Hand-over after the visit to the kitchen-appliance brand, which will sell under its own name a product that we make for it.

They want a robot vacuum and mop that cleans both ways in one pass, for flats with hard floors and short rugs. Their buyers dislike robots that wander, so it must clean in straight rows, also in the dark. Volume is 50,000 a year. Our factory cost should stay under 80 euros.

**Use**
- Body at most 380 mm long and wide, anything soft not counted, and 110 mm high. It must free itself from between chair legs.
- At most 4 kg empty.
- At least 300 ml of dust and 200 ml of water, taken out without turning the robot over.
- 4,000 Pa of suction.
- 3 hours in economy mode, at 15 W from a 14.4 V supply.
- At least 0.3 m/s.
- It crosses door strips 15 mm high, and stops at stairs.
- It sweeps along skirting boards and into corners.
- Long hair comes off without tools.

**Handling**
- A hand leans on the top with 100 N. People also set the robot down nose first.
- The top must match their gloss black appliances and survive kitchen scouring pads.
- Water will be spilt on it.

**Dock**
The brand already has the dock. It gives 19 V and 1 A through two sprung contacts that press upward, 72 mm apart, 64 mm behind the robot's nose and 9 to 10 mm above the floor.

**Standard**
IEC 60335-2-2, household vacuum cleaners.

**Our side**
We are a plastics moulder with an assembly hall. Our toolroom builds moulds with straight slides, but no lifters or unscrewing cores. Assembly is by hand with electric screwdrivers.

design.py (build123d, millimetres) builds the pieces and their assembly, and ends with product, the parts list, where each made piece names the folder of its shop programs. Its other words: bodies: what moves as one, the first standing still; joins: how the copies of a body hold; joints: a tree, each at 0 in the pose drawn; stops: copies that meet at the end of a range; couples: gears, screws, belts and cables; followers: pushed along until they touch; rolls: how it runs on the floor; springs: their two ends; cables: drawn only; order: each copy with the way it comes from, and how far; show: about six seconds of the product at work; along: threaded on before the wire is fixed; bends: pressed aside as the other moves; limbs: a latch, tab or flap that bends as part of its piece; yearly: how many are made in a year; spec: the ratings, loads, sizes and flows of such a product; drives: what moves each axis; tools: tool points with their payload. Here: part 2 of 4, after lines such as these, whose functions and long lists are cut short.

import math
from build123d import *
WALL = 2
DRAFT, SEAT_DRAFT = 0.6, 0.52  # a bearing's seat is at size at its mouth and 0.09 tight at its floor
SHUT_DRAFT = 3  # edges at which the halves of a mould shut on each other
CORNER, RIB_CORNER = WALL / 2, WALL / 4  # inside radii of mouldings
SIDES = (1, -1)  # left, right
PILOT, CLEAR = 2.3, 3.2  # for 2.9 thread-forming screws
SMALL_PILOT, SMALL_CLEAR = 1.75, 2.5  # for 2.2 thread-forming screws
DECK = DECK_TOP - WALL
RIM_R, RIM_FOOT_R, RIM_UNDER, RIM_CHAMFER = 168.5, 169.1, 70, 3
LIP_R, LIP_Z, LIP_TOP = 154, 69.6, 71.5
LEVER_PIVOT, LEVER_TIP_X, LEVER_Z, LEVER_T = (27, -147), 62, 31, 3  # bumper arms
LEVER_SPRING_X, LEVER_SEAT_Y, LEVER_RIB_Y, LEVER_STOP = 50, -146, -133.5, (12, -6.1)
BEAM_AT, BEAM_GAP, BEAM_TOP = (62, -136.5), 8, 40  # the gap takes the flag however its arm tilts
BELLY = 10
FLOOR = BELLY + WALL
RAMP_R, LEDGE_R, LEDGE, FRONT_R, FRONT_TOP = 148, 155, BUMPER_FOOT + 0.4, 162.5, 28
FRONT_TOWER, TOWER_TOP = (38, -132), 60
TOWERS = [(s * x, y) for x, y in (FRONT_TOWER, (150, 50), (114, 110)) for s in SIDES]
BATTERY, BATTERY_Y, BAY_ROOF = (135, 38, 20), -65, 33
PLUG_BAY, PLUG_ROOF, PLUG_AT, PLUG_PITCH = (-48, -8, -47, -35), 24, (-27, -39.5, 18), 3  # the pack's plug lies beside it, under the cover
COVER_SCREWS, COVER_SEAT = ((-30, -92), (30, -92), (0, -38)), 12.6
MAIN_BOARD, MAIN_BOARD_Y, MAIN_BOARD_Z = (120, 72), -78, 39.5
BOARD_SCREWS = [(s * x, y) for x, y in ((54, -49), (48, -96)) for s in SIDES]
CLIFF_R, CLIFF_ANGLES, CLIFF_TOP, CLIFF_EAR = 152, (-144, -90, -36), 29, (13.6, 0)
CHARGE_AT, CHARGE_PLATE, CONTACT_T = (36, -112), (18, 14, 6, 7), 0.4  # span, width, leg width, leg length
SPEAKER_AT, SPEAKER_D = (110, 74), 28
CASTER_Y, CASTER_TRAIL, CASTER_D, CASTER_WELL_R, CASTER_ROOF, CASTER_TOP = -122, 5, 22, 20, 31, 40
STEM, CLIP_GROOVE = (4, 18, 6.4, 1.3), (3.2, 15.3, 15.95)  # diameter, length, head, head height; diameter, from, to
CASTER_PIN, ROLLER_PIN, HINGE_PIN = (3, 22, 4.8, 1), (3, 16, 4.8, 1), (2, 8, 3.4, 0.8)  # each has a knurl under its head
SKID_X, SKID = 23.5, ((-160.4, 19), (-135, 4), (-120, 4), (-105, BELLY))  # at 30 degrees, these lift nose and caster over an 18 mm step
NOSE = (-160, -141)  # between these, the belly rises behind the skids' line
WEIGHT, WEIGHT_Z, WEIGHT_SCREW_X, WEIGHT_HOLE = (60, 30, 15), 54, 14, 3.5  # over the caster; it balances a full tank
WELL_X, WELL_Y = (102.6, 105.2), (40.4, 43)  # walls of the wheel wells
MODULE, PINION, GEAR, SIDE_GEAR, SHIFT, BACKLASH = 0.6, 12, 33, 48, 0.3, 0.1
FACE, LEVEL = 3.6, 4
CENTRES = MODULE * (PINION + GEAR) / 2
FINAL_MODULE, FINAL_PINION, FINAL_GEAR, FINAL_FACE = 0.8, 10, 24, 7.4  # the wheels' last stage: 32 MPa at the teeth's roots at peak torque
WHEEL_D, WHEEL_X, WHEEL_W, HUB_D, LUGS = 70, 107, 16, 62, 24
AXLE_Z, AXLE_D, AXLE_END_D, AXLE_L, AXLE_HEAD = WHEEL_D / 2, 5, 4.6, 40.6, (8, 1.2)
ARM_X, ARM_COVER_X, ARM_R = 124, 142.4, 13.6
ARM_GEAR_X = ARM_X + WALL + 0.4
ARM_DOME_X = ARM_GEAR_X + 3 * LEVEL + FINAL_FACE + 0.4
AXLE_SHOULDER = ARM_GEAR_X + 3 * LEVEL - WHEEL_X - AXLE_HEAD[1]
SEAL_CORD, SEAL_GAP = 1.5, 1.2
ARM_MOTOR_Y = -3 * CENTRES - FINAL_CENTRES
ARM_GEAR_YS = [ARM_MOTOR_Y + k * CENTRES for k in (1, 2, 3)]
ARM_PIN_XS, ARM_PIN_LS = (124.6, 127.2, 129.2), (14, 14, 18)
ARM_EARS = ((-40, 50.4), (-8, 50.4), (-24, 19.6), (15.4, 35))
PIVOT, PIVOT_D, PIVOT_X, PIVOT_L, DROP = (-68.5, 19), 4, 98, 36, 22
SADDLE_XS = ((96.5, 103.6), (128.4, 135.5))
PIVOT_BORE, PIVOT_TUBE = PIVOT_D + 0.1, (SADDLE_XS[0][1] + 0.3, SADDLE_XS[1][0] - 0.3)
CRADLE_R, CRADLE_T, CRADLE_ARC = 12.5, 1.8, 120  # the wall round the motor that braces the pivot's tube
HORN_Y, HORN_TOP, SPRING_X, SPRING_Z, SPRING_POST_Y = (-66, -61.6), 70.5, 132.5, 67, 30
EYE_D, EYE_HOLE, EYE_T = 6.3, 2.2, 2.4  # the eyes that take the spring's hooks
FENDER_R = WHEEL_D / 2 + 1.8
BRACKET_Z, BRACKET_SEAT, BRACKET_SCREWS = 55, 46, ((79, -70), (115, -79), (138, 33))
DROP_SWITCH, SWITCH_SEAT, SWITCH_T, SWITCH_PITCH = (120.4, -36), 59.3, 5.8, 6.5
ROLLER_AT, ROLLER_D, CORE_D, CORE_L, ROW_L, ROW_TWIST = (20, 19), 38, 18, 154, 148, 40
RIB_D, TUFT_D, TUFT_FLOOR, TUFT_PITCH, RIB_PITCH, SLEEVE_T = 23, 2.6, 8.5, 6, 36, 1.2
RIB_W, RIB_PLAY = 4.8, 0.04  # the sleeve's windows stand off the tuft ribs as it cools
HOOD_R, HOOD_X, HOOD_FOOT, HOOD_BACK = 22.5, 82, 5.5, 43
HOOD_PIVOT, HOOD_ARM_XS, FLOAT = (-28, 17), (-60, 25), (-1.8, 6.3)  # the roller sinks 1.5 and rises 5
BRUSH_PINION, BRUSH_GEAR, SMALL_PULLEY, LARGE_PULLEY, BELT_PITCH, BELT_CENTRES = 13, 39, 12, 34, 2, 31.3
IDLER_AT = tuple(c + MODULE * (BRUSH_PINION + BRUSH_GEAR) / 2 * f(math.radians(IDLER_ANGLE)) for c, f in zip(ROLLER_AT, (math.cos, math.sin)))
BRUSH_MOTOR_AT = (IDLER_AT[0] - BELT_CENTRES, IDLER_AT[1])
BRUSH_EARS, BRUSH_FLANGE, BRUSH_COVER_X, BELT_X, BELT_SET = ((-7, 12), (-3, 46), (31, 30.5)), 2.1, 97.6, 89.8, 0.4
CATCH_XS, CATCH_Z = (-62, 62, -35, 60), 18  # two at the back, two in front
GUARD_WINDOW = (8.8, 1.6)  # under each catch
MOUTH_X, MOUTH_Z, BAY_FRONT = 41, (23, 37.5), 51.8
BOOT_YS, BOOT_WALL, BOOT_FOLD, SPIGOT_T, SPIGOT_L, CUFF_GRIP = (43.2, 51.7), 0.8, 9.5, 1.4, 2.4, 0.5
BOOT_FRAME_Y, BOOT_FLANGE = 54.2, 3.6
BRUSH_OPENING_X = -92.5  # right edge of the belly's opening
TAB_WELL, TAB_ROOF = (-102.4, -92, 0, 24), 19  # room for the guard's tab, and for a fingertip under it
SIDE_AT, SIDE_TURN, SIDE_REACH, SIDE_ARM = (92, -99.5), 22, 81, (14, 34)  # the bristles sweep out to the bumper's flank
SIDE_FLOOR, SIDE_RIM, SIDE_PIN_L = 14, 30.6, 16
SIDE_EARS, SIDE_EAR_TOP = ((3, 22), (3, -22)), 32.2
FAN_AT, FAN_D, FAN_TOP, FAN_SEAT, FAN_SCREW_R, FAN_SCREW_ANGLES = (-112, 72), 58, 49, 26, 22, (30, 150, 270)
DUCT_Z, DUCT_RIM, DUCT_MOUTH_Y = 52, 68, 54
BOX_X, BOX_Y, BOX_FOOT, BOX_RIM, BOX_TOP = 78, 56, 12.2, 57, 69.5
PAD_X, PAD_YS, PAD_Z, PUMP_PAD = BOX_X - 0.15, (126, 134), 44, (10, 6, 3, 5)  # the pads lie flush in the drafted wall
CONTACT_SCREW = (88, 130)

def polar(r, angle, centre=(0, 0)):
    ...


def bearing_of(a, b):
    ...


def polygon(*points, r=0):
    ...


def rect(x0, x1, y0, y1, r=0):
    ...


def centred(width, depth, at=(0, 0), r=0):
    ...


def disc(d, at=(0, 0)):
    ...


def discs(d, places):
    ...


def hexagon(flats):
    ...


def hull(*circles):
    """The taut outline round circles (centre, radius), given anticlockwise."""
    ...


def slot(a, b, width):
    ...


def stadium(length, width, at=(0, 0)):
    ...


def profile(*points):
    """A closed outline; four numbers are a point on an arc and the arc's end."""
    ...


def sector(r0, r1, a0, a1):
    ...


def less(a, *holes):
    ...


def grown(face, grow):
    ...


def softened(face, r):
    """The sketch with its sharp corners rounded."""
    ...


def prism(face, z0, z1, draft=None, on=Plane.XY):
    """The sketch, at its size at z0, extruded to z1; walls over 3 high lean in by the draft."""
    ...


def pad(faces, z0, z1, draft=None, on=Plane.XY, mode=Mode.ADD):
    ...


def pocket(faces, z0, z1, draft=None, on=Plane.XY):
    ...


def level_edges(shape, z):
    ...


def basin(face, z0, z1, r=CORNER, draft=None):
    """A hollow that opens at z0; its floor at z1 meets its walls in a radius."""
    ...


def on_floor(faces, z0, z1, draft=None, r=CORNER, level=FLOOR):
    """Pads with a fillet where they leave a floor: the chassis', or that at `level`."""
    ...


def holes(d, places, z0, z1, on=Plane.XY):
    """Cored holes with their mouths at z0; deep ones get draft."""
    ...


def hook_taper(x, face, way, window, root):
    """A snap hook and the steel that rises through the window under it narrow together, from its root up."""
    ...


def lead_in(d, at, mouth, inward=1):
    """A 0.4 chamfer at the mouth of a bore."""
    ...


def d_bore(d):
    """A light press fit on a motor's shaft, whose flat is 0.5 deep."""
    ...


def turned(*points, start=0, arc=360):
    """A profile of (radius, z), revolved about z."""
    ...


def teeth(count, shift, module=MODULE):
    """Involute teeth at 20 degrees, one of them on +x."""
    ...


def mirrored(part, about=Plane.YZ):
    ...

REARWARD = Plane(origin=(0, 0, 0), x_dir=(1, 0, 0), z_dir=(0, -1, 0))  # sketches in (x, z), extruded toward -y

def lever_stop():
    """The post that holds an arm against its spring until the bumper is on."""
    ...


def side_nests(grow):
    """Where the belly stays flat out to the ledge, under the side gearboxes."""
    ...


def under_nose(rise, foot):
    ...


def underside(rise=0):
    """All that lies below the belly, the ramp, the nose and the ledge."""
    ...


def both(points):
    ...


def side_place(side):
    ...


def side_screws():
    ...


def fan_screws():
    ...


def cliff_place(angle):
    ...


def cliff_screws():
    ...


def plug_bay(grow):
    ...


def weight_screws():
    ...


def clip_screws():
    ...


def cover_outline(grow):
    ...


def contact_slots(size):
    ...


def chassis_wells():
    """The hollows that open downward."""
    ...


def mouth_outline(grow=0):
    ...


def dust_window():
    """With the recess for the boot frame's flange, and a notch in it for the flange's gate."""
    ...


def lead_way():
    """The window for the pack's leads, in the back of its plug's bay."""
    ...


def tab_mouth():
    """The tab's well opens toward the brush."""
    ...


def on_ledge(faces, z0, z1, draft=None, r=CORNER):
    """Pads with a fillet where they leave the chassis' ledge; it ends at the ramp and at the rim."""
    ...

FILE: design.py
def make_chassis():
    root, ledge = BELLY + 1, LEDGE + WALL
    (py, pz), (hy, hz) = PIVOT, HOOD_PIVOT
    with BuildPart() as chassis:
        add(turned((0, BELLY - 1), (FRONT_R, BELLY - 1), (FRONT_R, ledge), (LEDGE_R - 1, ledge), (RAMP_R - 1.2, FLOOR), (0, FLOOR)))  # the underside is cut later, through all that stands on it
        add(under_nose(WALL, BELLY) & prism(disc(2 * FRONT_R - 2), BELLY, ledge, 0))
        pad(sector(FRONT_R - 1, RIM_FOOT_R, 4, 176), LEDGE, ledge)
        on_ledge([sector(165.1, RIM_FOOT_R - WALL - 0.3, a, a + 54) for a in (6, 120)], ledge, ledge + 2.5, r=RIB_CORNER)  # pilot for the rear wall
        pad(side_nests(2.4), ledge, BELLY)
        pocket([side_place(s) * side_outline(0.4) for s in SIDES], ledge, FLOOR)
        on_ledge(sector(FRONT_R - 2.6, FRONT_R - 0.7, -161, -19), ledge, FRONT_TOP, r=0.6)
        wall = lambda a0, a1: sector(FRONT_R - 2.9, FRONT_R - 0.4, a0, a1)
        ribs = lambda side: [Rot(0, 0, -90 + side * a) * rect(LEDGE_R - 0.5, FRONT_R - 1.5, -1.2, 1.2) for a in (78, 86)]  # these carry the bumper's lip when its end swings in
        on_ledge([softened(wall(*span).fuse(*ribs(s)).face(), 1.1) for s, span in zip(SIDES, ((-60, 8), (172, 200)))], ledge, LIP_Z - 0.2)  # side walls, which carry the bumper's ends
        on_ledge([wall(7, 37), wall(156, 173)], ledge, TOWER_TOP - WALL)
        on_ledge(wall(-132, -120), ledge, LIP_Z - 0.2)  # inner front wall
        # wheel wells and box bay
        (x0, x1), (y0, y1) = WELL_X, WELL_Y
        well = [(x0, -34), (x1, -34), (x1, y0), (146, y0), (146, y1), (x0, y1)]
        on_floor([polygon(*[(s * x, y) for x, y in well], r=1.2) for s in SIDES], root, DECK - 0.4)
        pocket([rect(s * 100, s * 108, -36, -26) for s in SIDES], DECK, BRACKET_Z - 0.3)  # under the brackets
        pocket(rect(-118.5, -100, 29.5, 45), DECK, DUCT_Z - 0.6)  # under the duct
        on_floor([rect(s * BOX_X, s * (BOX_X + 3.2), BAY_FRONT, 143) for s in SIDES], root, BOX_TOP)
        on_floor(rect(-BOX_X - 1, BOX_X + 1, BAY_FRONT, BOX_Y), root, 50)
        pad([rect(-107, -104.6, 104, 125), rect(-110.5, -106, 106.5, 113.5)], root, 60)  # exhaust wall, tied to its tower
        on_ledge(rect(-107, -104.6, 104, 125), root, 60)
        # battery bay, caster well, towers
        on_floor(cover_outline(1.8), root, FLOOR + 1.8, r=RIB_CORNER)
        on_floor(centred(BATTERY[0] + 4.6, BATTERY[1] + 4.6, (0, BATTERY_Y), 2.5), BAY_ROOF + WALL, root, -DRAFT, 0.8, FLOOR + 1.8)
        pad(plug_bay(WALL), PLUG_ROOF + WALL, root, -DRAFT)
        pad(discs(13.6, COVER_SCREWS), root, COVER_SEAT + 3.4)
        on_floor(disc(2 * (CASTER_WELL_R + WALL), (0, CASTER_Y)), CASTER_ROOF + WALL, root, -DRAFT)
        on_floor(disc(8, (0, CASTER_Y)), CASTER_TOP, CASTER_ROOF + 1, -DRAFT, level=CASTER_ROOF + WALL)
        pad(discs(6.4, weight_screws()) + [centred(1.4, 11, at) for at in weight_screws()], WEIGHT_Z, CASTER_ROOF + 1, -DRAFT)
        on_floor([rect(x, math.copysign(FRONT_TOWER[0], x), y - 0.75, y + 0.75) for x, y in weight_screws()], WEIGHT_Z, root, -DRAFT, RIB_CORNER)  # ties to the front towers
        pad(discs(9.8, TOWERS[2:]), TOWER_TOP + 2, root, -DRAFT)
        on_ledge(discs(9.8, TOWERS[2:]), TOWER_TOP + 2, root, -DRAFT)
        on_floor(discs(9.8, TOWERS[:2]), LIP_Z - 0.1, root, -DRAFT)
        on_floor(discs(9.8, both(BRACKET_SCREWS)), BRACKET_SEAT, root, -DRAFT)
        on_floor(discs(13.2, fan_screws()), FAN_SEAT, root, -DRAFT)
        pad(centred(6, 3, (FAN_AT[0], 43.6)), FAN_SEAT - 1, root, -DRAFT)
        # bosses and saddles
        on_floor(discs(5, BOARD_SCREWS[:2]), MAIN_BOARD_Z, BAY_ROOF + 1, -DRAFT, RIB_CORNER, BAY_ROOF + WALL)
        on_floor(discs(5.8, BOARD_SCREWS[2:]), MAIN_BOARD_Z, root, -DRAFT)
        on_floor(discs(5.8, side_screws()), SIDE_RIM - WALL, root, -DRAFT)
        on_floor(discs(6, COVER_SCREWS), COVER_SEAT + 12, COVER_SEAT + 2.5, -DRAFT, RIB_CORNER, COVER_SEAT + 3.4)
        on_ledge(disc(4.6, CONTACT_SCREW), PAD_Z - 4, LEDGE + 1, -DRAFT, RIB_CORNER)
        on_floor(discs(6, clip_screws()), hz + 1.5, root, -DRAFT, RIB_CORNER)
        on_floor([rect(s * x0, s * x1, py - 4, py + 4) for s in SIDES for x0, x1 in SADDLE_XS], pz + PIVOT_D / 2, root, -DRAFT, RIB_CORNER)
        on_floor([rect(x + s * 2, x + s * 9.5, hy - 3.2, hy + 3.2) for x in HOOD_ARM_XS for s in SIDES], hz + 1.5, root, -DRAFT, RIB_CORNER)
        pad(discs(7.4, both([LEVER_PIVOT])), LEVER_Z - 0.1, root, -DRAFT)
        pad(discs(5.3, both([LEVER_PIVOT])), LEVER_Z + LEVER_T + 0.2, LEVER_Z - 0.1, -DRAFT)
        pad(discs(3, both([lever_stop()])), LEVER_Z + LEVER_T, ledge - 1, -DRAFT)
        seat = [(-4.6, -5), (-3, -5), (-3, 0), (3, 0), (3, -5), (4.6, -5), (4.6, 1.8), (-4.6, 1.8)]
        on_floor([Pos(s * LEVER_SPRING_X, LEVER_RIB_Y) * polygon(*seat) for s in SIDES], LEVER_Z + 5, root, -DRAFT, RIB_CORNER)
        on_floor([centred(9.4, 12.4, at) for at in both([BEAM_AT])], FRONT_TOP, root, -DRAFT, RIB_CORNER)
        pad([cliff_place(a) * centred(23.6, 11.6, r=2) for a in CLIFF_ANGLES], CLIFF_TOP, root, -DRAFT)
        pad(discs(4.8, cliff_screws()), CLIFF_TOP, root, -DRAFT)
        pad([rect(s * 110.4, s * 113, -97.5, -93.6) for s in SIDES], root, LEDGE + 1.5)  # webs from the side cases' walls to the cliff sensors' pockets
        on_floor(disc(SPEAKER_D + 3.4, SPEAKER_AT), root, FLOOR + 4, r=RIB_CORNER)
        pad([rect(-100, 100, -12.6, -11)] + [rect(s * 10 - 0.8, s * 10 + 0.8, -43.5, -12) for s in SIDES], root, FLOOR + 1)  # stiffening beads
        ribs = [(BOX_X + 2, 111, 109.3, 110.7), (69, 76, -70.7, -69.3), (82, 97.5, -71.7, -70.3), (9.3, 10.7, -105, -85.6), (47.3, 48.7, -94, -85.6)]
        on_floor([rect(s * x0, s * x1, y0, y1) for s in SIDES for x0, x1, y0, y1 in ribs], root, FLOOR + 7, r=RIB_CORNER)
        on_floor([rect(x0, x1, -12.8, -10.6) for x0, x1 in ((-93, HOOD_ARM_XS[0] - 5), (HOOD_ARM_XS[0] + 5, HOOD_ARM_XS[1] - 5))], root, BAY_ROOF)  # between brush and electronics
        on_floor(rect(-95, -93.4, -9, 40), root, TAB_ROOF + 8, r=RIB_CORNER)  # channel for the fan's cable
        on_floor(rect(-WELL_X[0] - 1, TAB_WELL[1], TAB_WELL[2] - 1.8, TAB_WELL[3] + 1.8), root, TAB_ROOF + 1.8, r=RIB_CORNER)
        add([underside(), *chassis_wells()], mode=Mode.SUBTRACT)
        skid = polygon(*SKID, (SKID[-1][0], root), (NOSE[1], root), (-RAMP_R - 1, BELLY + 6), (2 - LEDGE_R, LEDGE + 1), (SKID[0][0], LEDGE + 1))
        add([prism(skid, s * (SKID_X - 2), s * (SKID_X + 2), 0, Plane.YZ) & prism(centred(2.65, 400, (s * SKID_X, 0)), ledge, 0) for s in SIDES])
        pocket([rect(x - 4, x + 4, -13, -10.5) for x in HOOD_ARM_XS], FLOOR + 1.5, hz - 4 + (-11 - hy) * math.tan(math.radians(FLOAT[0])))  # lower stops of the brush frame
        x, y, _ = PLUG_AT
        shoulders = [rect(x + s * 11.3, x + s * 12.8, y + 1.3, PLUG_BAY[3] + 0.6) for s in SIDES]
        ribs = [rect(x + s * 5, x + s * 6.5, y + t, PLUG_BAY[3] + 0.6) for s, t in ((-1, 2.7), (1, 2.3))]
        pad(shoulders + ribs + [rect(x - 8, x + 8, y - 4.2, y - 2.7)], PLUG_ROOF + 0.5, FLOOR + 2)  # cradle of the pack's plug
        # openings
        add(basin(rect(-BOX_X - 1.3, BOX_X + 1.3, BAY_FRONT + WALL, 100, 1.5), RIM_UNDER, FLOOR, 0.8), mode=Mode.SUBTRACT)
        pocket(rect(-BOX_X - 1.3, BOX_X + 1.3, 90, 200), RIM_UNDER, FLOOR)
        on_floor([rect(s * (BOX_X - 0.2), s * (BOX_X + 1.5), 60, 120, 0.6) for s in SIDES], FLOOR - 0.5, FLOOR + 6, r=0.4)  # rails that centre the box
        pocket(polygon((-70, 100), (70, 100), (70, 122), (78.7, 122), (78.7, 200), (-78.7, 200), (-78.7, 122), (-70, 122)), FLOOR, BELLY)
        pocket(polygon((BRUSH_OPENING_X, -9.5), (77, -9.5), (77, -22), (WELL_X[0] - 0.1, -22), (WELL_X[0] - 0.1, 49.5), (BRUSH_OPENING_X, 49.5)), FLOOR + 2, BELLY, 0)
        inner, outer = WELL_X[1] - 0.1, ARM_DOME_X + 4.6
        opening = [(inner, -38), (122.8, -38), (122.8, -64), (147.3, -64), (147.3, -28), (outer, -24), (outer, 17), (147.3, 23), (125, 23), (125, 40), (inner, 40)]
        pocket([polygon(*[(s * x, y) for x, y in opening]) for s in SIDES], ledge + 1, BELLY)
        pocket([cliff_place(a) * centred(20.3, 8.3, r=1) for a in CLIFF_ANGLES], CLIFF_TOP, BELLY)
        pocket(discs(13.4, both([SIDE_AT])) + [Pos(x, y) * f for x, y in both([CHARGE_AT]) for f in contact_slots(CHARGE_PLATE)], FLOOR, BELLY)
        add([lead_way(), tab_mouth()], mode=Mode.SUBTRACT)
        pocket(rect(BOX_X, BOX_X + 5, PAD_YS[0] - 4, PAD_YS[1] + 4), BOX_TOP, PAD_Z - 4)  # seat of the pump contacts
        add(dust_window(), mode=Mode.SUBTRACT)
        pocket(disc(SPEAKER_D + 0.3, SPEAKER_AT), FLOOR + 4, FLOOR + 1)
        pocket(disc(SPEAKER_D - 4, SPEAKER_AT), FLOOR + 1, FLOOR)
        pocket(discs(3, [SPEAKER_AT] + [polar(r, a, SPEAKER_AT) for r, step in ((5, 60), (9.8, 30)) for a in range(0, 360, step)]), FLOOR, BELLY)
        pocket([rect(s * (PIVOT_X - 0.2), s * (PIVOT_X + PIVOT_L + 0.2), py - 2.05, py + 2.05) for s in SIDES], pz - PIVOT_D / 2, pz + 3, -DRAFT)
        pocket([rect(x - 8.2, x + 8.2, hy - 1.55, hy + 1.55) for x in HOOD_ARM_XS], hz - 1.5, hz + 1.5)
        pocket([centred(6, 9, at) for at in both([BEAM_AT])], FRONT_TOP, FLOOR + 8)
        pocket([centred(4.6, 7.6, at) for at in both([BEAM_AT])], FLOOR + 8, FLOOR + 2.5)
        # screw holes
        pocket(discs(6.6, TOWERS), TOWER_TOP, LIP_Z, -DRAFT)
        holes(CLEAR, TOWERS, TOWER_TOP, TOWER_TOP - WALL)
        holes(CLEAR, both(BRACKET_SCREWS), BRACKET_SEAT, BRACKET_SEAT - WALL)
        holes(6, fan_screws(), FAN_SEAT, FAN_SEAT - 1.5)
        holes(4.2, [(0, CASTER_Y)], CASTER_TOP, CASTER_ROOF)
        holes(SMALL_PILOT, BOARD_SCREWS, MAIN_BOARD_Z, MAIN_BOARD_Z - 5.5)
        holes(SMALL_PILOT, cliff_screws(), CLIFF_TOP, CLIFF_TOP - 6)
        holes(PILOT + 0.1, side_screws()[1:3], SIDE_RIM - WALL, FLOOR + 2)
        holes(PILOT, side_screws()[::3], SIDE_RIM - WALL, ledge - 0.4)
        holes(PILOT, COVER_SCREWS, COVER_SEAT + 1.6, COVER_SEAT + 10.5)
        holes(SMALL_PILOT + 0.1, [CONTACT_SCREW], PAD_Z - 4, ledge + 4)
        holes(PILOT, clip_screws(), hz + 1.5, BELLY)
        holes(PILOT + 0.1, both([LEVER_PIVOT]), LEVER_Z + LEVER_T + 0.2, FLOOR + 6)
        holes(PILOT + 0.1, weight_screws(), WEIGHT_Z, CASTER_ROOF + 4)
    return chassis.part


def make_counterweight():
    with BuildPart() as weight:
        pad(centred(*WEIGHT[:2]), 0, WEIGHT[2], 0)
        pocket(discs(WEIGHT_HOLE, both([(WEIGHT_SCREW_X, 0)])), 0, WEIGHT[2], 0)
    return weight.part


def make_battery_cover():
    with BuildPart() as cover:
        pad(cover_outline(0), BELLY, FLOOR, 1)
        pad(discs(9.7, COVER_SCREWS), FLOOR, COVER_SEAT + 1.6, 1)
        pad([centred(1.2, BATTERY[1] - 4, (x, BATTERY_Y)) for x in (-50, -17, 17, 50)], FLOOR, FLOOR + 0.8)  # ribs under the pack
        pocket(discs(6.4, COVER_SCREWS), BELLY, COVER_SEAT)
        pocket(centred(70, 26, (0, BATTERY_Y), 2), BELLY, BELLY + 0.3)  # label field
        holes(CLEAR, COVER_SCREWS, COVER_SEAT, COVER_SEAT + 1.6)
    return cover.part


def contact(size):
    """A plate on z = 0 with two legs bent up."""
    span, width, leg, length = size
    bend = span / 2 - 2 * CONTACT_T
    with BuildPart() as plate:
        pad(centred(2 * bend - 1, width, r=1), 0, CONTACT_T)
        with BuildSketch(REARWARD):
            RectangleRounded(span, 4 * length, 2 * CONTACT_T, align=(Align.CENTER, Align.MIN))
            with Locations((0, CONTACT_T)):
                RectangleRounded(span - 2 * CONTACT_T, 4 * length, CONTACT_T, align=(Align.CENTER, Align.MIN), mode=Mode.SUBTRACT)
            Rectangle(2 * span, length, align=(Align.CENTER, Align.MIN), mode=Mode.INTERSECT)
        extrude(amount=leg / 2, both=True)
    return plate.part


def make_charge_contact():
    return contact(CHARGE_PLATE)


def make_pump_contact():
    return contact(PUMP_PAD)


# ---------------------------------------------------------------- caster

def make_caster_fork():
    top, axle = CASTER_ROOF - 4, (CASTER_TRAIL, CASTER_D / 2)
    with BuildPart() as fork:
        add(turned((1.98, top - WALL), (15, top - WALL), (16.7, top - 3.6), (16.9, BELLY + 1), (18.9, BELLY + 1), (18.7, top - 2.8), (15.9, top), (4.1, top), (4, CASTER_ROOF), (1.98, CASTER_ROOF)))
        cheek = polygon((-8, top - 1), (CASTER_TRAIL - 4, 7.5), (CASTER_TRAIL + 4, 7.5), (11, top - 1))
        add([prism(cheek, s * 6, s * 14, 0, Plane.YZ) & prism(rect(s * 7.9, s * 11, -20, 20), top, 7) for s in SIDES])
        pocket(disc(2.96, axle), -11.5, 20, 0, Plane.YZ)
        pocket(disc(5.4, axle), 11, 20, 0, Plane.YZ)  # room for the pin's head
    return fork.part


def make_caster_roller():
    r = CASTER_D / 2
    with BuildPart() as roller:
        add(turned((1.6, -7.6), (3.2, -7.6), (3.3, -1), (r - 2.2, -1), (r - 2.1, -7), (r - 1.1, -7), (r, 0, r - 1.1, 7), (r - 2.1, 7), (r - 2.2, 1), (3.3, 1), (3.2, 7.6), (1.6, 7.6), (1.55, 0)))
        fillet(level_edges(roller, -1) + level_edges(roller, 1), CORNER)
    return roller.part


def headed_pin(d, length, head, height):
    """The profile of a pin whose flat head lies below z = 0."""
    return [(0, -height), (head / 2, -height), (head / 2, 0), (d / 2, 0), (d / 2, length - 0.4), (d / 2 - 0.4, length), (0, length)]


def make_caster_pin():
    with BuildPart() as pin:
        add(turned(*headed_pin(*CASTER_PIN)))
    return pin.part


def make_roller_pin():
    with BuildPart() as pin:
        add(turned(*headed_pin(*ROLLER_PIN)))
    return pin.part


def make_hinge_pin():
    with BuildPart() as pin:
        add(turned(*headed_pin(*HINGE_PIN)))
    return pin.part


def make_caster_stem():
    with BuildPart() as stem:
        add(turned(*headed_pin(*STEM)))
        pocket(less(disc(2 * STEM[0]), disc(CLIP_GROOVE[0])), *CLIP_GROOVE[1:])  # for a DIN 6799 clip
    return stem.part


# ---------------------------------------------------------------- gears and wheel arms

def make_motor_pinion():
    with BuildPart() as pinion:
        pad(teeth(PINION, SHIFT), 0, LEVEL, 0)
        pocket(d_bore(2), 0, LEVEL, 0)
    return pinion.part


def make_compound_gear():
    with BuildPart() as gear:
        pad(teeth(GEAR, -SHIFT), 0, FACE, 0)
        pad(teeth(PINION, SHIFT), FACE, FACE + LEVEL, 0)
        pocket(less(disc(14.6), disc(5.6)), 0, 1.5)
        holes(2.2, [(0, 0)], 0, FACE + LEVEL)
    return gear.part


def make_final_gear():
    top = FACE + FINAL_FACE + 0.4
    with BuildPart() as gear:
        pad(teeth(GEAR, -SHIFT), 0, FACE, 0)
        pad(teeth(FINAL_PINION, SHIFT, FINAL_MODULE), FACE, top, 0)
        pocket(less(disc(14.6), disc(6.6)), 0, 1.5)
        pocket(disc(2.15), 0, top, 0)
    return gear.part


def make_axle_gear():
    with BuildPart() as gear:
        pad(teeth(FINAL_GEAR, -SHIFT, FINAL_MODULE), 0, FINAL_FACE, 0)
        pad(disc(10), FINAL_FACE, FINAL_FACE + 0.2)  # thrust face
        pad(disc(8.4), FINAL_FACE + 0.2, FINAL_FACE + 3)  # journal
        pocket(less(disc(13), disc(9)), 0, FINAL_FACE - 2.4)
        holes(AXLE_END_D - 0.04, [(0, 0)], 0, FINAL_FACE + 3)
    return gear.part


def arm_outline(grow=0):
    return slot((ARM_MOTOR_Y, AXLE_Z), (0, AXLE_Z), 2 * (ARM_R + grow))


def motor_screws(at, pitch):
    return [(at[0], at[1] + s * pitch / 2) for s in SIDES]


def spring_eye(face, way):
    """A lug that stands out from y = face toward `way`, drawn about x = 0, and its hole; the spring's hook goes round its end."""
    centre = (0, face + way * EYE_HOLE / 2)
    return slot(centre, (0, face - way), EYE_D).intersect(rect(-9, 9, face - way, face + way * 9)).face(), disc(EYE_HOLE - 0.1, centre)


def horn_eye():
    return [Pos(0, SPRING_Z) * Rot(0, 0, -90) * face for face in spring_eye(HORN_Y[1], 1)]


def cradle_outline():
    """The pivot's tube, tied by a rib to a wall that cradles the motor."""
    motor = (ARM_MOTOR_Y, AXLE_Z)
    way = bearing_of(motor, PIVOT)
    wall = Pos(*motor) * sector(CRADLE_R, CRADLE_R + CRADLE_T, way - CRADLE_ARC / 2, way + CRADLE_ARC / 2)
    rib = Pos(*motor) * Rot(0, 0, way) * rect(CRADLE_R + CRADLE_T / 2, math.dist(motor, PIVOT), -CRADLE_T / 2, CRADLE_T / 2)
    return softened(wall.fuse(rib, disc(8, PIVOT)).face(), 0.8)


def make_left_arm_case():
    floor, rim, axle, motor = ARM_X + WALL, ARM_COVER_X - SEAL_GAP, (0, AXLE_Z), (ARM_MOTOR_Y, AXLE_Z)
    (y0, y1), tube = HORN_Y, PIVOT_TUBE
    with BuildPart() as case:
        pad(arm_outline(), ARM_X, rim)
        pad(discs(5.4, ARM_EARS), ARM_X, ARM_COVER_X)
        pad(softened(hull((PIVOT, 4.6), (motor, 11)).fuse(disc(2 * (CRADLE_R + CRADLE_T + 0.6), motor)).face(), 3), ARM_X, floor + 1, DRAFT)  # web to the pivot
        on_floor(cradle_outline(), ARM_X, tube[0], r=RIB_CORNER, level=ARM_X)
        pad(disc(7.6, PIVOT), floor, tube[1], DRAFT)
        pad(polygon((y0, 40), (y1, 44), (y1, HORN_TOP), (y0, HORN_TOP)), ARM_X, SPRING_X + EYE_T / 2, 0.55)  # horn: takes the spring, and presses the drop switch
        pad(polygon((y1 - 1, 45), (y1 + 5, 47), (y1 - 1, 60)), ARM_X, floor + 0.5)  # its gusset
        lug, hole = horn_eye()
        pad(lug, SPRING_X - EYE_T / 2, SPRING_X + EYE_T / 2)
        pocket(hole, SPRING_X - EYE_T / 2, SPRING_X + EYE_T / 2)
        on_floor(disc(15, axle), ARM_X, ARM_X - 8, r=0.6, level=ARM_X)  # bearing boss
        add(basin(arm_outline(0.2 - WALL), ARM_COVER_X, floor, 0.6), mode=Mode.SUBTRACT)
        pocket(arm_outline(-0.25), ARM_COVER_X, rim)  # room for the seal
        for k, y in enumerate(ARM_GEAR_YS):
            pad(disc(4.2, (y, AXLE_Z)), floor - 1, ARM_GEAR_X + k * LEVEL - 0.2)
            holes(1.97, [(y, AXLE_Z)], ARM_GEAR_X + k * LEVEL, ARM_PIN_XS[k])
        pocket(disc(11, axle), ARM_X - 8, ARM_X - 3, SEAT_DRAFT)  # seat of the 685 bearing
        lead_in(11, axle, ARM_X - 8)
        pocket(disc(9, axle), ARM_X - 3, floor)
        holes(6.5, [motor], ARM_X, floor)
        holes(2.8, motor_screws(motor, 17), ARM_X, floor)
        holes(SMALL_PILOT + 0.1, ARM_EARS, ARM_COVER_X, floor)
        pocket(disc(PIVOT_BORE, PIVOT), *tube, 0)  # drilled true after moulding, so that both ends bear
    return case.part


def make_right_arm_case():
    return mirrored(make_left_arm_case(), Plane.XY)


def dome_outline(grow=0):
    """The room of the last stage."""
    return hull(((ARM_GEAR_YS[2], AXLE_Z), 5.8 + grow), ((0, AXLE_Z), ARM_R - WALL - 1 + grow))


def make_left_arm_cover():
    out, dome = ARM_COVER_X + WALL, ARM_DOME_X + WALL
    with BuildPart() as cover:
        pad([arm_outline(-0.2), *discs(5.2, ARM_EARS)], ARM_COVER_X, out)
        pad(dome_outline(1.8), out, dome)
        pocket(dome_outline(), ARM_COVER_X, ARM_DOME_X)
        pad(less(arm_outline(-WALL), arm_outline(-WALL - 0.95)), ARM_COVER_X, ARM_COVER_X - 2.2)  # pilot lip
        pad(disc(3, (ARM_MOTOR_Y, AXLE_Z)), ARM_GEAR_X + LEVEL + 1, ARM_COVER_X + 1, -DRAFT)  # keeps the pinion on its shaft
        ends = [ARM_GEAR_X + (k + 1) * LEVEL + FACE + 0.2 for k in (0, 1)] + [ARM_DOME_X - 0.2]
        for y, start, length, end, inside in zip(ARM_GEAR_YS, ARM_PIN_XS, ARM_PIN_LS, ends, (ARM_COVER_X, ARM_COVER_X, ARM_DOME_X)):
            pad(disc(4.2, (y, AXLE_Z)), inside + 1, end)
            holes(2.1, [(y, AXLE_Z)], end, start + length + 0.1)
        holes(8.6, [(0, AXLE_Z)], ARM_DOME_X, dome)
        lead_in(8.6, (0, AXLE_Z), ARM_DOME_X)
        holes(SMALL_CLEAR, ARM_EARS, ARM_COVER_X, out)
    return cover.part


def make_right_arm_cover():
    return mirrored(make_left_arm_cover(), Plane.XY)


def make_arm_seal():
    path = arm_outline(SEAL_CORD / 2 - WALL).outer_wire()
    with BuildPart() as seal:
        sweep(Plane(path @ 0, z_dir=path % 0) * disc(SEAL_CORD), path)
    return seal.part


def make_wheel():
    with BuildPart() as wheel:
        r, boss = HUB_D / 2, ARM_X - 8 - WHEEL_X
        add(turned((AXLE_D / 2 - 0.02, 1.2), (4.3, 1.2), (4.3, 0), (r - 0.1, 0), (r, WHEEL_W / 2 - 1), (r + 1, WHEEL_W / 2 - 1), (r + 1, WHEEL_W / 2 + 1), (r, WHEEL_W / 2 + 1), (r - 0.1, WHEEL_W), (r - 1.9, WHEEL_W),
                   (r - 2.1, WALL), (5.9, WALL), (4.6, WALL + 1.3), (4.5, boss - 0.6), (3.3, boss - 0.6), (3.3, boss), (AXLE_D / 2 - 0.02, boss)))
        fillet(level_edges(wheel, WALL).sort_by(SortBy.RADIUS)[-1], CORNER)
        on_floor([Rot(0, 0, a) * rect(4, r - 1, -0.65, 0.65) for a in range(0, 360, 60)], 1, boss - 1.5, r=RIB_CORNER, level=WALL)
        lead_in(AXLE_D - 0.04, (0, 0), 1.2)
    return wheel.part


def make_tyre():
    r, mid = HUB_D / 2, WHEEL_W / 2
    with BuildPart() as tyre:
        add(turned((r - 0.1, 0), (WHEEL_D / 2 - 0.8, 0), (WHEEL_D / 2 - 0.1, 1), (WHEEL_D / 2, mid), (WHEEL_D / 2 - 0.1, WHEEL_W - 1), (WHEEL_D / 2 - 0.8, WHEEL_W), (r - 0.1, WHEEL_W),
                   (r, mid + 1), (r + 1, mid + 1), (r + 1, mid - 1), (r, mid - 1)))
        for face, stagger in ((0, 0), (WHEEL_W, 0.5)):
            pocket([Rot(0, 0, 360 / LUGS * (k + stagger)) * rect(WHEEL_D / 2 - 1.8, WHEEL_D / 2 + 1, -1.4, 1.4) for k in range(LUGS)], face, mid, 1)
    return tyre.part


def axle_profile():
    """The end is stepped down, so that its knurl passes through the bearing."""
    step = [(AXLE_D / 2, AXLE_SHOULDER - 0.2), (AXLE_END_D / 2, AXLE_SHOULDER)]
    return headed_pin(AXLE_D, AXLE_L, *AXLE_HEAD)[:4] + step + headed_pin(AXLE_END_D, AXLE_L, *AXLE_HEAD)[4:]


def make_axle():
    with BuildPart() as axle:
        add(turned(*axle_profile()))
    return axle.part


def horn_slot_end():
    """Where the horn's back meets the bracket when the wheel has dropped."""
    turn = math.radians(DROP)
    return PIVOT[0] + (HORN_Y[1] - PIVOT[0]) / math.cos(turn) + (BRACKET_Z + WALL - PIVOT[1]) * math.tan(turn)


def switch_screws():
    return [(DROP_SWITCH[0] + s * SWITCH_PITCH / 2, DROP_SWITCH[1]) for s in SIDES]


def fender_end():
    """The room ahead of the fender's rear end, which leans where the mould shuts."""
    return prism(rect(WELL_X[0], SPRING_X, -50, -13), BRACKET_Z, DECK, SHUT_DRAFT)


def post_taper():
    """The spring's post and the steel under its eye narrow together."""
    return prism(rect(SPRING_X - 3.9, SPRING_X + 3.9, SPRING_POST_Y - 5, SPRING_POST_Y + 9), BRACKET_Z, DECK, SHUT_DRAFT)


def bracket_hollows():
    """The room under the fender and under the spring's eye; both open downward."""
    return [prism(disc(2 * FENDER_R, (0, AXLE_Z)), 90, 130, 0, Plane.YZ) & prism(rect(100, ARM_X + 0.8, -40, -12), BRACKET_Z, DECK),
            prism(rect(100, 150, 0, SPRING_POST_Y + 0.2), BRACKET_Z, SPRING_Z - EYE_T / 2) & post_taper()]

def make_left_wheel_bracket():
    top = BRACKET_Z + WALL
    outline = polygon((73, -76), (84, -76), (106, -86), (123, -86), (142.5, -68), (147, -42), (147, 39), (124.6, 39), (124.6, -31.5), (103, -31.5), (73, -62), r=2)
    with BuildPart() as bracket:
        pad(outline, BRACKET_Z, top + 2.5)
        pocket(grown(outline, -1.6), top + 2.5, top)
        add(prism(disc(2 * (FENDER_R + 1.6), (0, AXLE_Z)), 90, 130, 0, Plane.YZ) & prism(rect(WELL_X[1], ARM_X + 2.4, -40, 0), BRACKET_Z, DECK) & fender_end())
        on_floor(rect(WELL_X[0], ARM_X - 0.6, -39.2, -37.4), BRACKET_Z + 1, AXLE_Z + 2, r=RIB_CORNER, level=BRACKET_Z)  # front wall of the wheel's well
        on_floor(discs(6.2, BRACKET_SCREWS[:2]), BRACKET_SEAT, BRACKET_Z + 1, -DRAFT, level=BRACKET_Z)
        pad(disc(6.2, BRACKET_SCREWS[2]), BRACKET_SEAT, BRACKET_Z + 1, -DRAFT)  # the window under the spring's eye leaves no room for a fillet
        legs = [rect(x0 + 1, x1 - 1, PIVOT[0] - 2.9, PIVOT[0] + 0.6) for x0, x1 in SADDLE_XS]
        on_floor(legs, PIVOT[1] + PIVOT_D / 2, BRACKET_Z + 1, -0.55, 0.6, BRACKET_Z)  # these hold the pivot pin down
        on_floor(rect(SADDLE_XS[0][0] + 2, SADDLE_XS[1][1] - 2, PIVOT[0] - 3.1, PIVOT[0] - 1.6), 30, BRACKET_Z + 1, -0.55, RIB_CORNER, BRACKET_Z)  # apron
        post = [(-4, 0), (4, 0), (4, 2.4), (1, 2.4), (1, 7.8), (-1, 7.8), (-1, 2.4), (-4, 2.4)]
        add(prism(Pos(SPRING_X, SPRING_POST_Y) * polygon(*post), SPRING_Z + EYE_T / 2, top - 1, -DRAFT) & post_taper())
        lug, hole = [Pos(SPRING_X, 0) * face for face in spring_eye(SPRING_POST_Y, -1)]
        pad(lug, SPRING_Z - EYE_T / 2, SPRING_Z + EYE_T / 2)
        pocket(hole, SPRING_Z - EYE_T / 2, SPRING_Z + EYE_T / 2)
        pad([rect(125.4, 127, 12, SPRING_POST_Y + 1.4), rect(125.4, 146, SPRING_POST_Y + 0.6, SPRING_POST_Y + 2.1)], top - 1, top + 5)  # gussets
        on_floor(rect(137.2, 138.8, -66, SPRING_POST_Y + 1.4), top - 1, top + 10, r=RIB_CORNER, level=top)  # spine
        pad(rect(ARM_X + WALL, 141, -2.4, 0), AXLE_Z + ARM_R, BRACKET_Z + 1, -DRAFT)  # upper stop, which takes the robot's weight over the axle
        pad(discs(4.6, switch_screws()), top, SWITCH_SEAT)
        holes(1.6, switch_screws(), SWITCH_SEAT, BRACKET_Z)
        pocket(rect(ARM_X - 0.5, SPRING_X + 2, HORN_Y[0] - 0.5, horn_slot_end()), top, BRACKET_Z)  # its rear end is the arm's lower stop
        pocket(rect(SPRING_X - 3.2, SPRING_X + 3.2, horn_slot_end() - 2, -26), top, top - 1)  # the spring dips in here
        add(bracket_hollows(), mode=Mode.SUBTRACT)
        holes(PILOT + 0.1, BRACKET_SCREWS, BRACKET_SEAT, top)
    return bracket.part


def make_right_wheel_bracket():
    return mirrored(make_left_wheel_bracket())


# ---------------------------------------------------------------- main brush

def arch(r, foot):
    y, z = ROLLER_AT
    return profile((y - r - 0.2, foot), (y + r + 0.2, foot), (y + r, z), (y, z + r, y - r, z))


def hood_room():
    y, z = ROLLER_AT
    tunnel = (prism(arch(HOOD_R - WALL, HOOD_FOOT), -90, 90, 0, Plane.YZ) & prism(rect(WALL - HOOD_X, HOOD_X - WALL, -20, 60), HOOD_FOOT, 50)).solid()
    ends = tunnel.faces().sort_by(Axis.X)
    return [tunnel.fillet(0.8, (ends[0].edges() + ends[-1].edges()) - level_edges(tunnel, HOOD_FOOT)),
            basin(rect(-MOUTH_X - 3, MOUTH_X + 3, y, HOOD_BACK - 1.8, 1.5), HOOD_FOOT, z + HOOD_R - WALL + 0.3),
            basin(rect(-89.2, -70, y - 7.3, y + 7.3, 0.8), HOOD_FOOT, z + 7.1, 0.6),  # seat of the end cap
            prism(arch(12.7, HOOD_FOOT), 70, HOOD_X, 0, Plane.YZ)]  # saddle for the gear case


def hood_mouth():
    return prism(mouth_outline(), -HOOD_BACK - 4, -HOOD_BACK + 2.6, 0, REARWARD)


def spigot(y0, y1):
    """The boot's cuffs are stretched over these."""
    return prism(mouth_outline(SPIGOT_T), -y0, -y1, 0, REARWARD)


def float_stop():
    """The height of the rib that meets the duct when the frame has risen."""
    turn = math.radians(FLOAT[1])
    return HOOD_PIVOT[1] + (DUCT_Z - HOOD_PIVOT[1] - (HOOD_BACK - 2 - HOOD_PIVOT[0]) * math.sin(turn)) / math.cos(turn)


def catches():
    """The x of each of the guard's catches, the face of its ledge and the way that this looks."""
    return [(x, ROLLER_AT[0] + way * (HOOD_R + 1.4), way) for x, way in zip(CATCH_XS, (1, 1, -1, -1))]


def make_brush_hood():
    (y, z), (hy, hz) = ROLLER_AT, HOOD_PIVOT
    with BuildPart() as hood:
        add(prism(arch(HOOD_R, HOOD_FOOT), -90, HOOD_X, 0, Plane.YZ) & prism(rect(-HOOD_X - 0.1, 90, -20, 60), HOOD_FOOT, 50))
        pad(rect(-MOUTH_X - 5, MOUTH_X + 5, y, HOOD_BACK + 0.25), HOOD_FOOT, z + HOOD_R + 0.3)  # throat
        add(spigot(HOOD_BACK - 1, BOOT_YS[0] + SPIGOT_L))
        pad(rect(-35, 5, HOOD_BACK - 3.4, HOOD_BACK - 2), float_stop(), z + HOOD_R, 0)  # upper stop
        pad(rect(-91.2, -80, y - 9.3, y + 9.3), HOOD_FOOT, z + 9.1)
        flange = polygon((-11, HOOD_FOOT), (y, HOOD_FOOT), (y, 41), (0, 50), (-6.5, 50), (-6.9, 18), (-10.8, 16))
        add(prism(flange, 70, HOOD_X, 0, Plane.YZ) & prism(rect(HOOD_X - BRUSH_FLANGE - 0.1, 90, -20, 60), HOOD_FOOT, 51))
        arm = profile((-2, HOOD_FOOT + 1), (-0.5, hz + 8), (hy, hz + 4), polar(4, 135, HOOD_PIVOT) + (hy - 4, hz), (hy - 4.05, hz - 4), (-9, hz - 4))
        add([prism(arm, x - 3, x + 3, 0, Plane.YZ) & prism(rect(x - 1.8, x + 1.8, -40, 10), HOOD_FOOT, 40) for x in HOOD_ARM_XS])
        pad([rect(x - 5, x + 5, face, face - way * 2.4) for x, face, way in catches()], HOOD_FOOT, CATCH_Z)
        add([*hood_room(), hood_mouth()], mode=Mode.SUBTRACT)
        pocket(disc(3.2, HOOD_PIVOT), -70, 40, 0, Plane.YZ)
        pocket(discs(SMALL_CLEAR, BRUSH_EARS[:2]), HOOD_X, HOOD_X - 3, 0, Plane.YZ)
    return hood.part


def brush_case_outline(grow=0):
    return hull((ROLLER_AT, 14.6 + grow), (IDLER_AT, 14.8 + grow), (BRUSH_MOTOR_AT, 13 + grow))


def make_brush_case():
    floor = HOOD_X + WALL
    with BuildPart() as case:
        pad([brush_case_outline(), *discs(5, BRUSH_EARS)], HOOD_X, BRUSH_COVER_X)
        pad(disc(25, ROLLER_AT), HOOD_X, HOOD_X - 4)  # bearing boss
        pocket(brush_case_outline(-1.8), floor, BRUSH_COVER_X, -DRAFT)
        pad(disc(7, IDLER_AT), floor, floor + 0.3)
        pocket(disc(21, ROLLER_AT), HOOD_X - 4, HOOD_X + 1, SEAT_DRAFT)  # seat of the 6801 bearing
        lead_in(21, ROLLER_AT, HOOD_X - 4)
        holes(18, [ROLLER_AT], HOOD_X + 1, floor)
        holes(2.96, [IDLER_AT], HOOD_X, floor + 0.3)
        openings = [(BRUSH_MOTOR_AT, 10.1)] + [(at, 2.8) for at in motor_screws(BRUSH_MOTOR_AT, 16)]
        pocket([stadium(d + 2 * BELT_SET, d, at) for at, d in openings], HOOD_X, floor)  # the motor slides to tension the belt
        holes(SMALL_PILOT + 0.1, BRUSH_EARS, BRUSH_COVER_X, (HOOD_X + BRUSH_COVER_X) / 2)
        holes(SMALL_PILOT + 0.1, BRUSH_EARS, HOOD_X, (HOOD_X + BRUSH_COVER_X) / 2)
    return case.part


def make_brush_cover():
    out = BRUSH_COVER_X + 1.8
    with BuildPart() as cover:
        pad([brush_case_outline(-0.15), *discs(4.8, BRUSH_EARS)], BRUSH_COVER_X, out)
        pad(discs(6.4, [IDLER_AT, ROLLER_AT]), BRUSH_COVER_X, BRUSH_COVER_X - 0.7)
        holes(3.05, [IDLER_AT], BRUSH_COVER_X - 0.7, out - 1.1)
        holes(4, [ROLLER_AT], BRUSH_COVER_X - 0.7, out)
        holes(SMALL_CLEAR, BRUSH_EARS, BRUSH_COVER_X, out)
    return cover.part


def pulley_r(count):
    """Outer radius of a pulley for a GT2 belt."""
    return count * BELT_PITCH / (2 * math.pi) - 0.254


def pulley_teeth(count):
    r, half, points = pulley_r(count), math.degrees(0.6 / pulley_r(count)), []
    for k in range(count):
        a = 360 * k / count
        points += [polar(r, a - half), polar(r - 0.75, a) + polar(r, a + half)]
    return profile(*points)


def make_motor_pulley():
    with BuildPart() as pulley:
        pad(disc(9.6), BELT_X - 1.2, BELT_X - 0.2)
        pad(pulley_teeth(SMALL_PULLEY), BELT_X - 0.2, BELT_X + 6.6, 0)
        pocket(d_bore(2.3), BELT_X - 1.2, BELT_X + 6.6, 0)
    return pulley.part


def make_pulley_gear():
    with BuildPart() as gear:
        pad(teeth(BRUSH_PINION, SHIFT), HOOD_X + 2.5, BELT_X - 1, 0)
        pad(disc(23), BELT_X - 1, BELT_X - 0.1)
        pad(pulley_teeth(LARGE_PULLEY), BELT_X - 0.1, BELT_X + 6.8, 0)
        pocket(less(disc(16), disc(6.6)), BELT_X + 6.8, BELT_X + 1)
        pocket(disc(3.15), BELT_X, BELT_X + 6.8, -0.55)
        pocket(disc(3.15), BELT_X, HOOD_X + 2.5, -0.55)
    return gear.part


def make_roller_gear():
    start = HOOD_X + 2.5
    with BuildPart() as gear:
        pad(teeth(BRUSH_GEAR, -SHIFT), start, start + FACE + 0.2, 0)
        pad(disc(14), start, HOOD_X + 1)  # shoulder for the inner ring
        pad(disc(12.03), HOOD_X + 1, HOOD_X - 4, 0)
        pad(hexagon(10.1), HOOD_X - 4, CORE_L / 2 - 6, 4)  # tapered, so that the roller tilts out
        pad(disc(3.8), BRUSH_COVER_X + 1.6, start + 1, -0.55)  # stub in the cover
        pocket(disc(6.4), CORE_L / 2 - 6, start + 1.2)
        pocket(less(disc(18), disc(9)), start + FACE + 0.2, start + 2.4)
    return gear.part


def make_brush_belt():
    with BuildPart() as belt:
        band = lambda grow: hull((IDLER_AT, pulley_r(LARGE_PULLEY) + grow), (BRUSH_MOTOR_AT, pulley_r(SMALL_PULLEY) + grow))
        pad(less(band(0.65), band(0)), BELT_X + 0.2, BELT_X + 6.2, 0)
    return belt.part


def on_row(z):
    """Where a row of tufts lies, seen along x, as (y, z)."""
    return (RIB_D / 2 - 0.5) * math.sin(math.radians(ROW_TWIST * (2 * abs(z) / ROW_L - 0.5))), z


def tuft_places():
    """A row's tufts stand in four groups; the sleeve runs through the gaps."""
    return [on_row(z) for z in range(-2 * RIB_PITCH, 2 * RIB_PITCH, TUFT_PITCH) if z % RIB_PITCH]


def row_planes():
    return [Plane.YZ, Plane.YZ.rotated((0, 0, 180))]


def tuft_ribs(play=0):
    spans = [slot(on_row(z + TUFT_PITCH), on_row(z + RIB_PITCH - TUFT_PITCH), RIB_W + play) for z in range(-2 * RIB_PITCH, 2 * RIB_PITCH, RIB_PITCH)]
    return [prism(span, 5, RIB_D / 2 + 0.5, DRAFT, row) for span in spans for row in row_planes()]


def make_roller_core():
    half = CORE_L / 2
    with BuildPart() as core:
        pad(disc(CORE_D), -half, half, 0)
        add([rib & prism(disc(RIB_D), -half, half, 0) for rib in tuft_ribs()])
        for row in row_planes():
            pocket(discs(TUFT_D, tuft_places()), RIB_D / 2 + 0.5, TUFT_FLOOR, 0.5, row)
        add(turned((CORE_D / 2 - 1, half - 2.2), (CORE_D / 2 + 3, half - 1.9), (CORE_D / 2 + 3, half - 0.6), (CORE_D / 2 - 1, half - 0.3)))  # hair flange
        fillet(core.edges().filter_by(GeomType.CIRCLE).filter_by_position(Axis.Z, half - 2.2, half - 2), 0.6)
        add(basin(disc(14.6), -half, half - 10, draft=0.52), mode=Mode.SUBTRACT)
        pocket(hexagon(10.3), half, half - 8)
        lead_in(14.6, (0, 0), -half)
        lead_in(11.9, (0, 0), half, -1)
    return core.part


def make_roller_plug():
    end = -CORE_L / 2
    with BuildPart() as plug:
        add(turned((1.48, end - 1.2), (9, end - 1.2), (9, end), (7.27, end), (7.2, end + 7), (5.6, end + 7), (5.5, end + 0.8), (3.2, end + 0.8), (3.1, end + 7), (1.48, end + 7)))
    return plug.part


def make_roller_cap():
    face, down = -HOOD_X + 2.4, ROLLER_AT[1] - HOOD_FOOT
    with BuildPart() as cap:
        pad(profile((-7, -down), (7, -down), (7, 0), (0, 7, -7, 0)), face, face - 9)
        pad(disc(22), face, face + 4)
        pocket(disc(19.5), face + 4, face + 1.2, DRAFT)  # hair shield
        pocket(less(rect(-5.4, 5.4, 1.6 - down, -3, 0.5), disc(9.6)), face - 9, face - 0.5)
        pocket(disc(6.6), face - 9, face - 4)
        pocket(disc(3.6), face - 4, face - 2.8)
        holes(5.96, [(0, 0)], face + 1.2, face - 2.8)
        lead_in(5.96, (0, 0), face + 1.2, -1)
    return cap.part


def helical(section, length=ROW_L, twist=ROW_TWIST, back=ROW_TWIST / 2):
    """The section swept into a V of two opposite helices that meet at z = 0."""
    half = Solid.extrude_linear_with_rotation(Rot(0, 0, -back) * section, (0, 0, 0), (0, 0, length / 2), twist)
    return [half, half.mirror(Plane.XY)]


def make_bristle_row():
    """The tufts are stapled into the core's holes; over their roots they are drawn as one fan"""
    foot, tip = RIB_D / 2 + 0.05, ROLLER_D / 2 - 0.15
    with BuildPart() as tufts:
        add(helical(polygon((foot, -1.6), (tip, -2), (tip, 2), (foot, 1.6))))
        pad(discs(TUFT_D, tuft_places()), TUFT_FLOOR, foot + 0.8, 0, Plane.YZ)
    return tufts.part


def make_roller_blade():
    """Two blades on a sleeve that is moulded over the core and keyed by its tuft ribs."""
    r, tip = CORE_D / 2, ROLLER_D / 2 - 0.5
    half = [(2.2, r - 2), (2.2, r + 0.5), (1.2, r + 2.4), (0.5, tip)]
    section = polygon(*half, *[(-a, b) for a, b in half[::-1]])
    with BuildPart() as blades:
        for turn in (0, 180):
            add(helical(Rot(0, 0, turn) * section))
        pad(disc(CORE_D + 2 * SLEEVE_T), -ROW_L / 2, ROW_L / 2, 0)
        pocket(disc(CORE_D), -CORE_L / 2, CORE_L / 2, 0)
        add(tuft_ribs(RIB_PLAY), mode=Mode.SUBTRACT)
    return blades.part


def guard_windows():
    return [rect(x - GUARD_WINDOW[0] / 2, x + GUARD_WINDOW[0] / 2, face + way * 0.15, face - way * GUARD_WINDOW[1]) for x, face, way in catches()]


def guard_skid(section):
    """A section drawn along the guard's skid, whose ends lean."""
    return prism(section, -HOOD_X, HOOD_X, 0, Plane.YZ) & prism(rect(-54, 18, -20, 0), HOOD_FOOT - WALL, CATCH_Z, SHUT_DRAFT)


def make_brush_guard():
    y, foot = ROLLER_AT[0], HOOD_FOOT - WALL
    with BuildPart() as guard:
        pad(polygon((-91, -7.5), (HOOD_X - 0.3, -7.5), (HOOD_X - 0.3, 47.5), (-91, 47.5), (-91, 12), (-99, 12), (-99, 5), (-91, 5), r=1.5), foot, HOOD_FOOT)
        add(guard_skid(polygon((-7.5, foot), (-6.2, foot + 1), (-7.6, HOOD_FOOT + 2.5), (-8.8, HOOD_FOOT + 2.5))))
        pad([rect(s * (HOOD_X - 6), s * (HOOD_X - WALL - 0.25), y + t * 20.4, y + t * 18.8) for s in SIDES for t in SIDES], HOOD_FOOT, HOOD_FOOT + 2)  # pilots in the hood's corners
        pocket([rect(-76, 76, y - 14.6, y + 14.6, 2), *guard_windows()], HOOD_FOOT, foot)
        for x, face, way in catches():
            hook = [(0.15, HOOD_FOOT), (1.5, HOOD_FOOT), (1.2, CATCH_Z + 3), (0.5, CATCH_Z + 3), (-0.75, CATCH_Z + 1), (-0.75, CATCH_Z + 0.7), (0.02, CATCH_Z - 0.1)]  # its ramp lets go to a pull on the tab
            add(prism(polygon(*[(face + way * a, z) for a, z in hook]), x - 6, x + 6, 0, Plane.YZ) & hook_taper(x, face, way, GUARD_WINDOW, HOOD_FOOT))
    return guard.part


def make_guard_lip():
    y, foot = ROLLER_AT[0] + 14.6, HOOD_FOOT - WALL
    with BuildPart() as lip:
        pad(polygon((y, foot), (y - 3, 0.9), (y - 2.4, 0.2), (y + 0.6, foot - 1), (y + 6, foot - 1), (y + 6, foot)), -76, 76, 0, Plane.YZ)
    return lip.part


def make_pivot_clip():
    with BuildPart() as clip:
        pad(polygon((-9.5, 3.2), (-9.5, -4), (-4, -12), (4, -12), (9.5, -4), (9.5, 3.2), (2.2, 3.2), (2.2, -4.8), (-2.2, -4.8), (-2.2, 3.2), r=0.8), 0, WALL)
        holes(CLEAR, [(0, -8.5)], 0, WALL)
    return clip.part


def make_dust_boot():
    """A bellows of one fold in EPDM of 30 Shore A, deep and soft enough for the brush frame's float, with a cuff at each end; drawn in (x, z, -y)."""
    (front, back), middle, cuff = BOOT_YS, sum(BOOT_YS) / 2, SPIGOT_T + 1
    sections = lambda *rows: [Pos(0, 0, -y) * mouth_outline(grow) for y, grow in rows]
    with BuildPart() as boot:
        loft(sections((front, cuff + 0.6), (middle - 0.4, BOOT_FOLD), (middle + 0.4, BOOT_FOLD), (back, cuff + 0.6)), ruled=True)
        loft(sections((front + BOOT_WALL, cuff), (middle, BOOT_FOLD - BOOT_WALL), (back - BOOT_WALL, cuff)), ruled=True, mode=Mode.SUBTRACT)
        pad(mouth_outline(cuff), -front, -front - SPIGOT_L, 0)
        pad(mouth_outline(cuff), -back, -back + SPIGOT_L, 0)
        pocket(mouth_outline(SPIGOT_T - CUFF_GRIP), -front, -back, 0)
    return boot.part


def make_boot_frame():
    """It goes in from the box's bay, through the wall and into the boot's rear cuff; drawn in (x, z, -y)."""
    nose = BOOT_YS[1] - SPIGOT_L
    with BuildPart() as frame:
        pad(mouth_outline(BOOT_FLANGE), -BOOT_FRAME_Y, 1 - BOOT_FRAME_Y)
        pad(mouth_outline(SPIGOT_T), 1 - BOOT_FRAME_Y, -nose)
        chamfer(frame.faces().sort_by(Axis.Z)[-1].edges(), 0.4)
        pocket(mouth_outline(), -BOOT_FRAME_Y, -nose, DRAFT)
    return frame.part


def make_inlet_gasket():
    with BuildPart() as gasket:
        pad(less(mouth_outline(3.5), mouth_outline(0.5)), 0, 3)
    return gasket.part


# ---------------------------------------------------------------- side brushes

SIDE_SECOND = polar(MODULE * (PINION + SIDE_GEAR) / 2, 19)
SIDE_FIRST = polar(CENTRES, -72, SIDE_SECOND)
SIDE_MOTOR = polar(CENTRES, 149, SIDE_FIRST)
SIDE_GEAR_Z = SIDE_FLOOR + WALL + 0.4


def side_outline(grow=0):
    return hull(((0, 0), 17.6 + grow), ((21, -7), 13.2 + grow), ((21, 7), 13.2 + grow))


def side_flange():
    return [side_outline(), *[hull((ear, 3.6), ((ear[0], ear[1] * 0.6), 5)) for ear in SIDE_EARS]]


def make_side_case():
    floor = SIDE_FLOOR + WALL
    with BuildPart() as case:
        pad(side_outline(), SIDE_RIM - WALL, SIDE_FLOOR)
        pad(side_flange(), SIDE_RIM - WALL, SIDE_RIM)
        pad(disc(13.1), SIDE_FLOOR, BELLY + 0.5)  # bearing, and pilot in the chassis
        pocket(side_outline(-1.7), SIDE_RIM, floor)
        pad([disc(12), disc(4.2, SIDE_SECOND)], floor, floor + 0.2)
        pad(disc(4.2, SIDE_FIRST), floor - 1, floor + LEVEL + 0.2)
        pad(discs(4.2, [SIDE_FIRST, SIDE_SECOND]), SIDE_FLOOR + 0.5, SIDE_FLOOR - 1.2)  # bottoms of the pins' seats
        pocket(disc(9.25), BELLY + 0.5, floor + 0.2)
        lead_in(9.15, (0, 0), floor + 0.2, -1)
        holes(1.97, [SIDE_FIRST, SIDE_SECOND], floor + LEVEL + 0.2, SIDE_FLOOR)
        holes(CLEAR, SIDE_EARS, SIDE_RIM, SIDE_RIM - WALL)
    return case.part


def make_side_cover():
    top = SIDE_RIM + WALL
    with BuildPart() as cover:
        pad(side_flange(), SIDE_RIM, top)
        pad(less(side_outline(-1.9), side_outline(-2.9)), SIDE_RIM, SIDE_RIM - 1.5)  # pilot lip
        pad(disc(3.9), SIDE_GEAR_Z - 0.4, SIDE_RIM + 1, -0.55)  # upper bearing of the output gear
        for k, at in enumerate((SIDE_SECOND, SIDE_FIRST)):
            end = SIDE_GEAR_Z + (k + 1) * LEVEL + FACE + 0.2
            pad(disc(4.2, at), SIDE_RIM + 1, end)
            holes(2.05, [at], end, SIDE_FLOOR + SIDE_PIN_L + 0.2)
        holes(6.5, [SIDE_MOTOR], top, SIDE_RIM)
        holes(2.8, motor_screws(SIDE_MOTOR, 17), top, SIDE_RIM)
        pocket(discs(8, SIDE_EARS), top, SIDE_EAR_TOP)
        holes(CLEAR, SIDE_EARS, top, SIDE_RIM)
    return cover.part


def make_side_gear():
    top = SIDE_GEAR_Z + FACE
    with BuildPart() as gear:
        pad(teeth(SIDE_GEAR, -SHIFT), SIDE_GEAR_Z, top, 0)
        pad(disc(9), SIDE_GEAR_Z, BELLY - 0.3)
        pad(centred(6, 6, r=0.6), BELLY - 0.3, 5.8)
        pocket(less(disc(23.4), disc(8.4)), top, top - 1.6)
        pocket(disc(4.2), top, SIDE_GEAR_Z - 0.6)
        pocket(disc(3.4), SIDE_GEAR_Z - 0.6, 13.2)
        holes(SMALL_PILOT, [(0, 0)], 5.8, 11.8)
    return gear.part


def make_side_brush():
    top = BELLY - 0.5
    with BuildPart() as hub:
        add(turned((0, 4), (7, 4), (10, 6.5), (10.1, top), (8.4, top), (8.2, 7.2), (6.2, 5.8), (0, 5.8)))
        pad(disc(11), 5.5, top)
        pad([Rot(0, 0, a) * rect(9, SIDE_ARM[1], -2.8, 2.8, 1) for a in (0, 180)], top - 1, 5.5)
        pocket(centred(6.15, 6.15, r=0.6), top, 5.8)
        pocket([Rot(0, 0, a) * rect(SIDE_ARM[0], SIDE_ARM[1] + 1, -1.53, 1.53) for a in (0, 180)], 5.5, 7.3)
        holes(SMALL_CLEAR, [(0, 0)], 4, 5.8)
    return hub.part
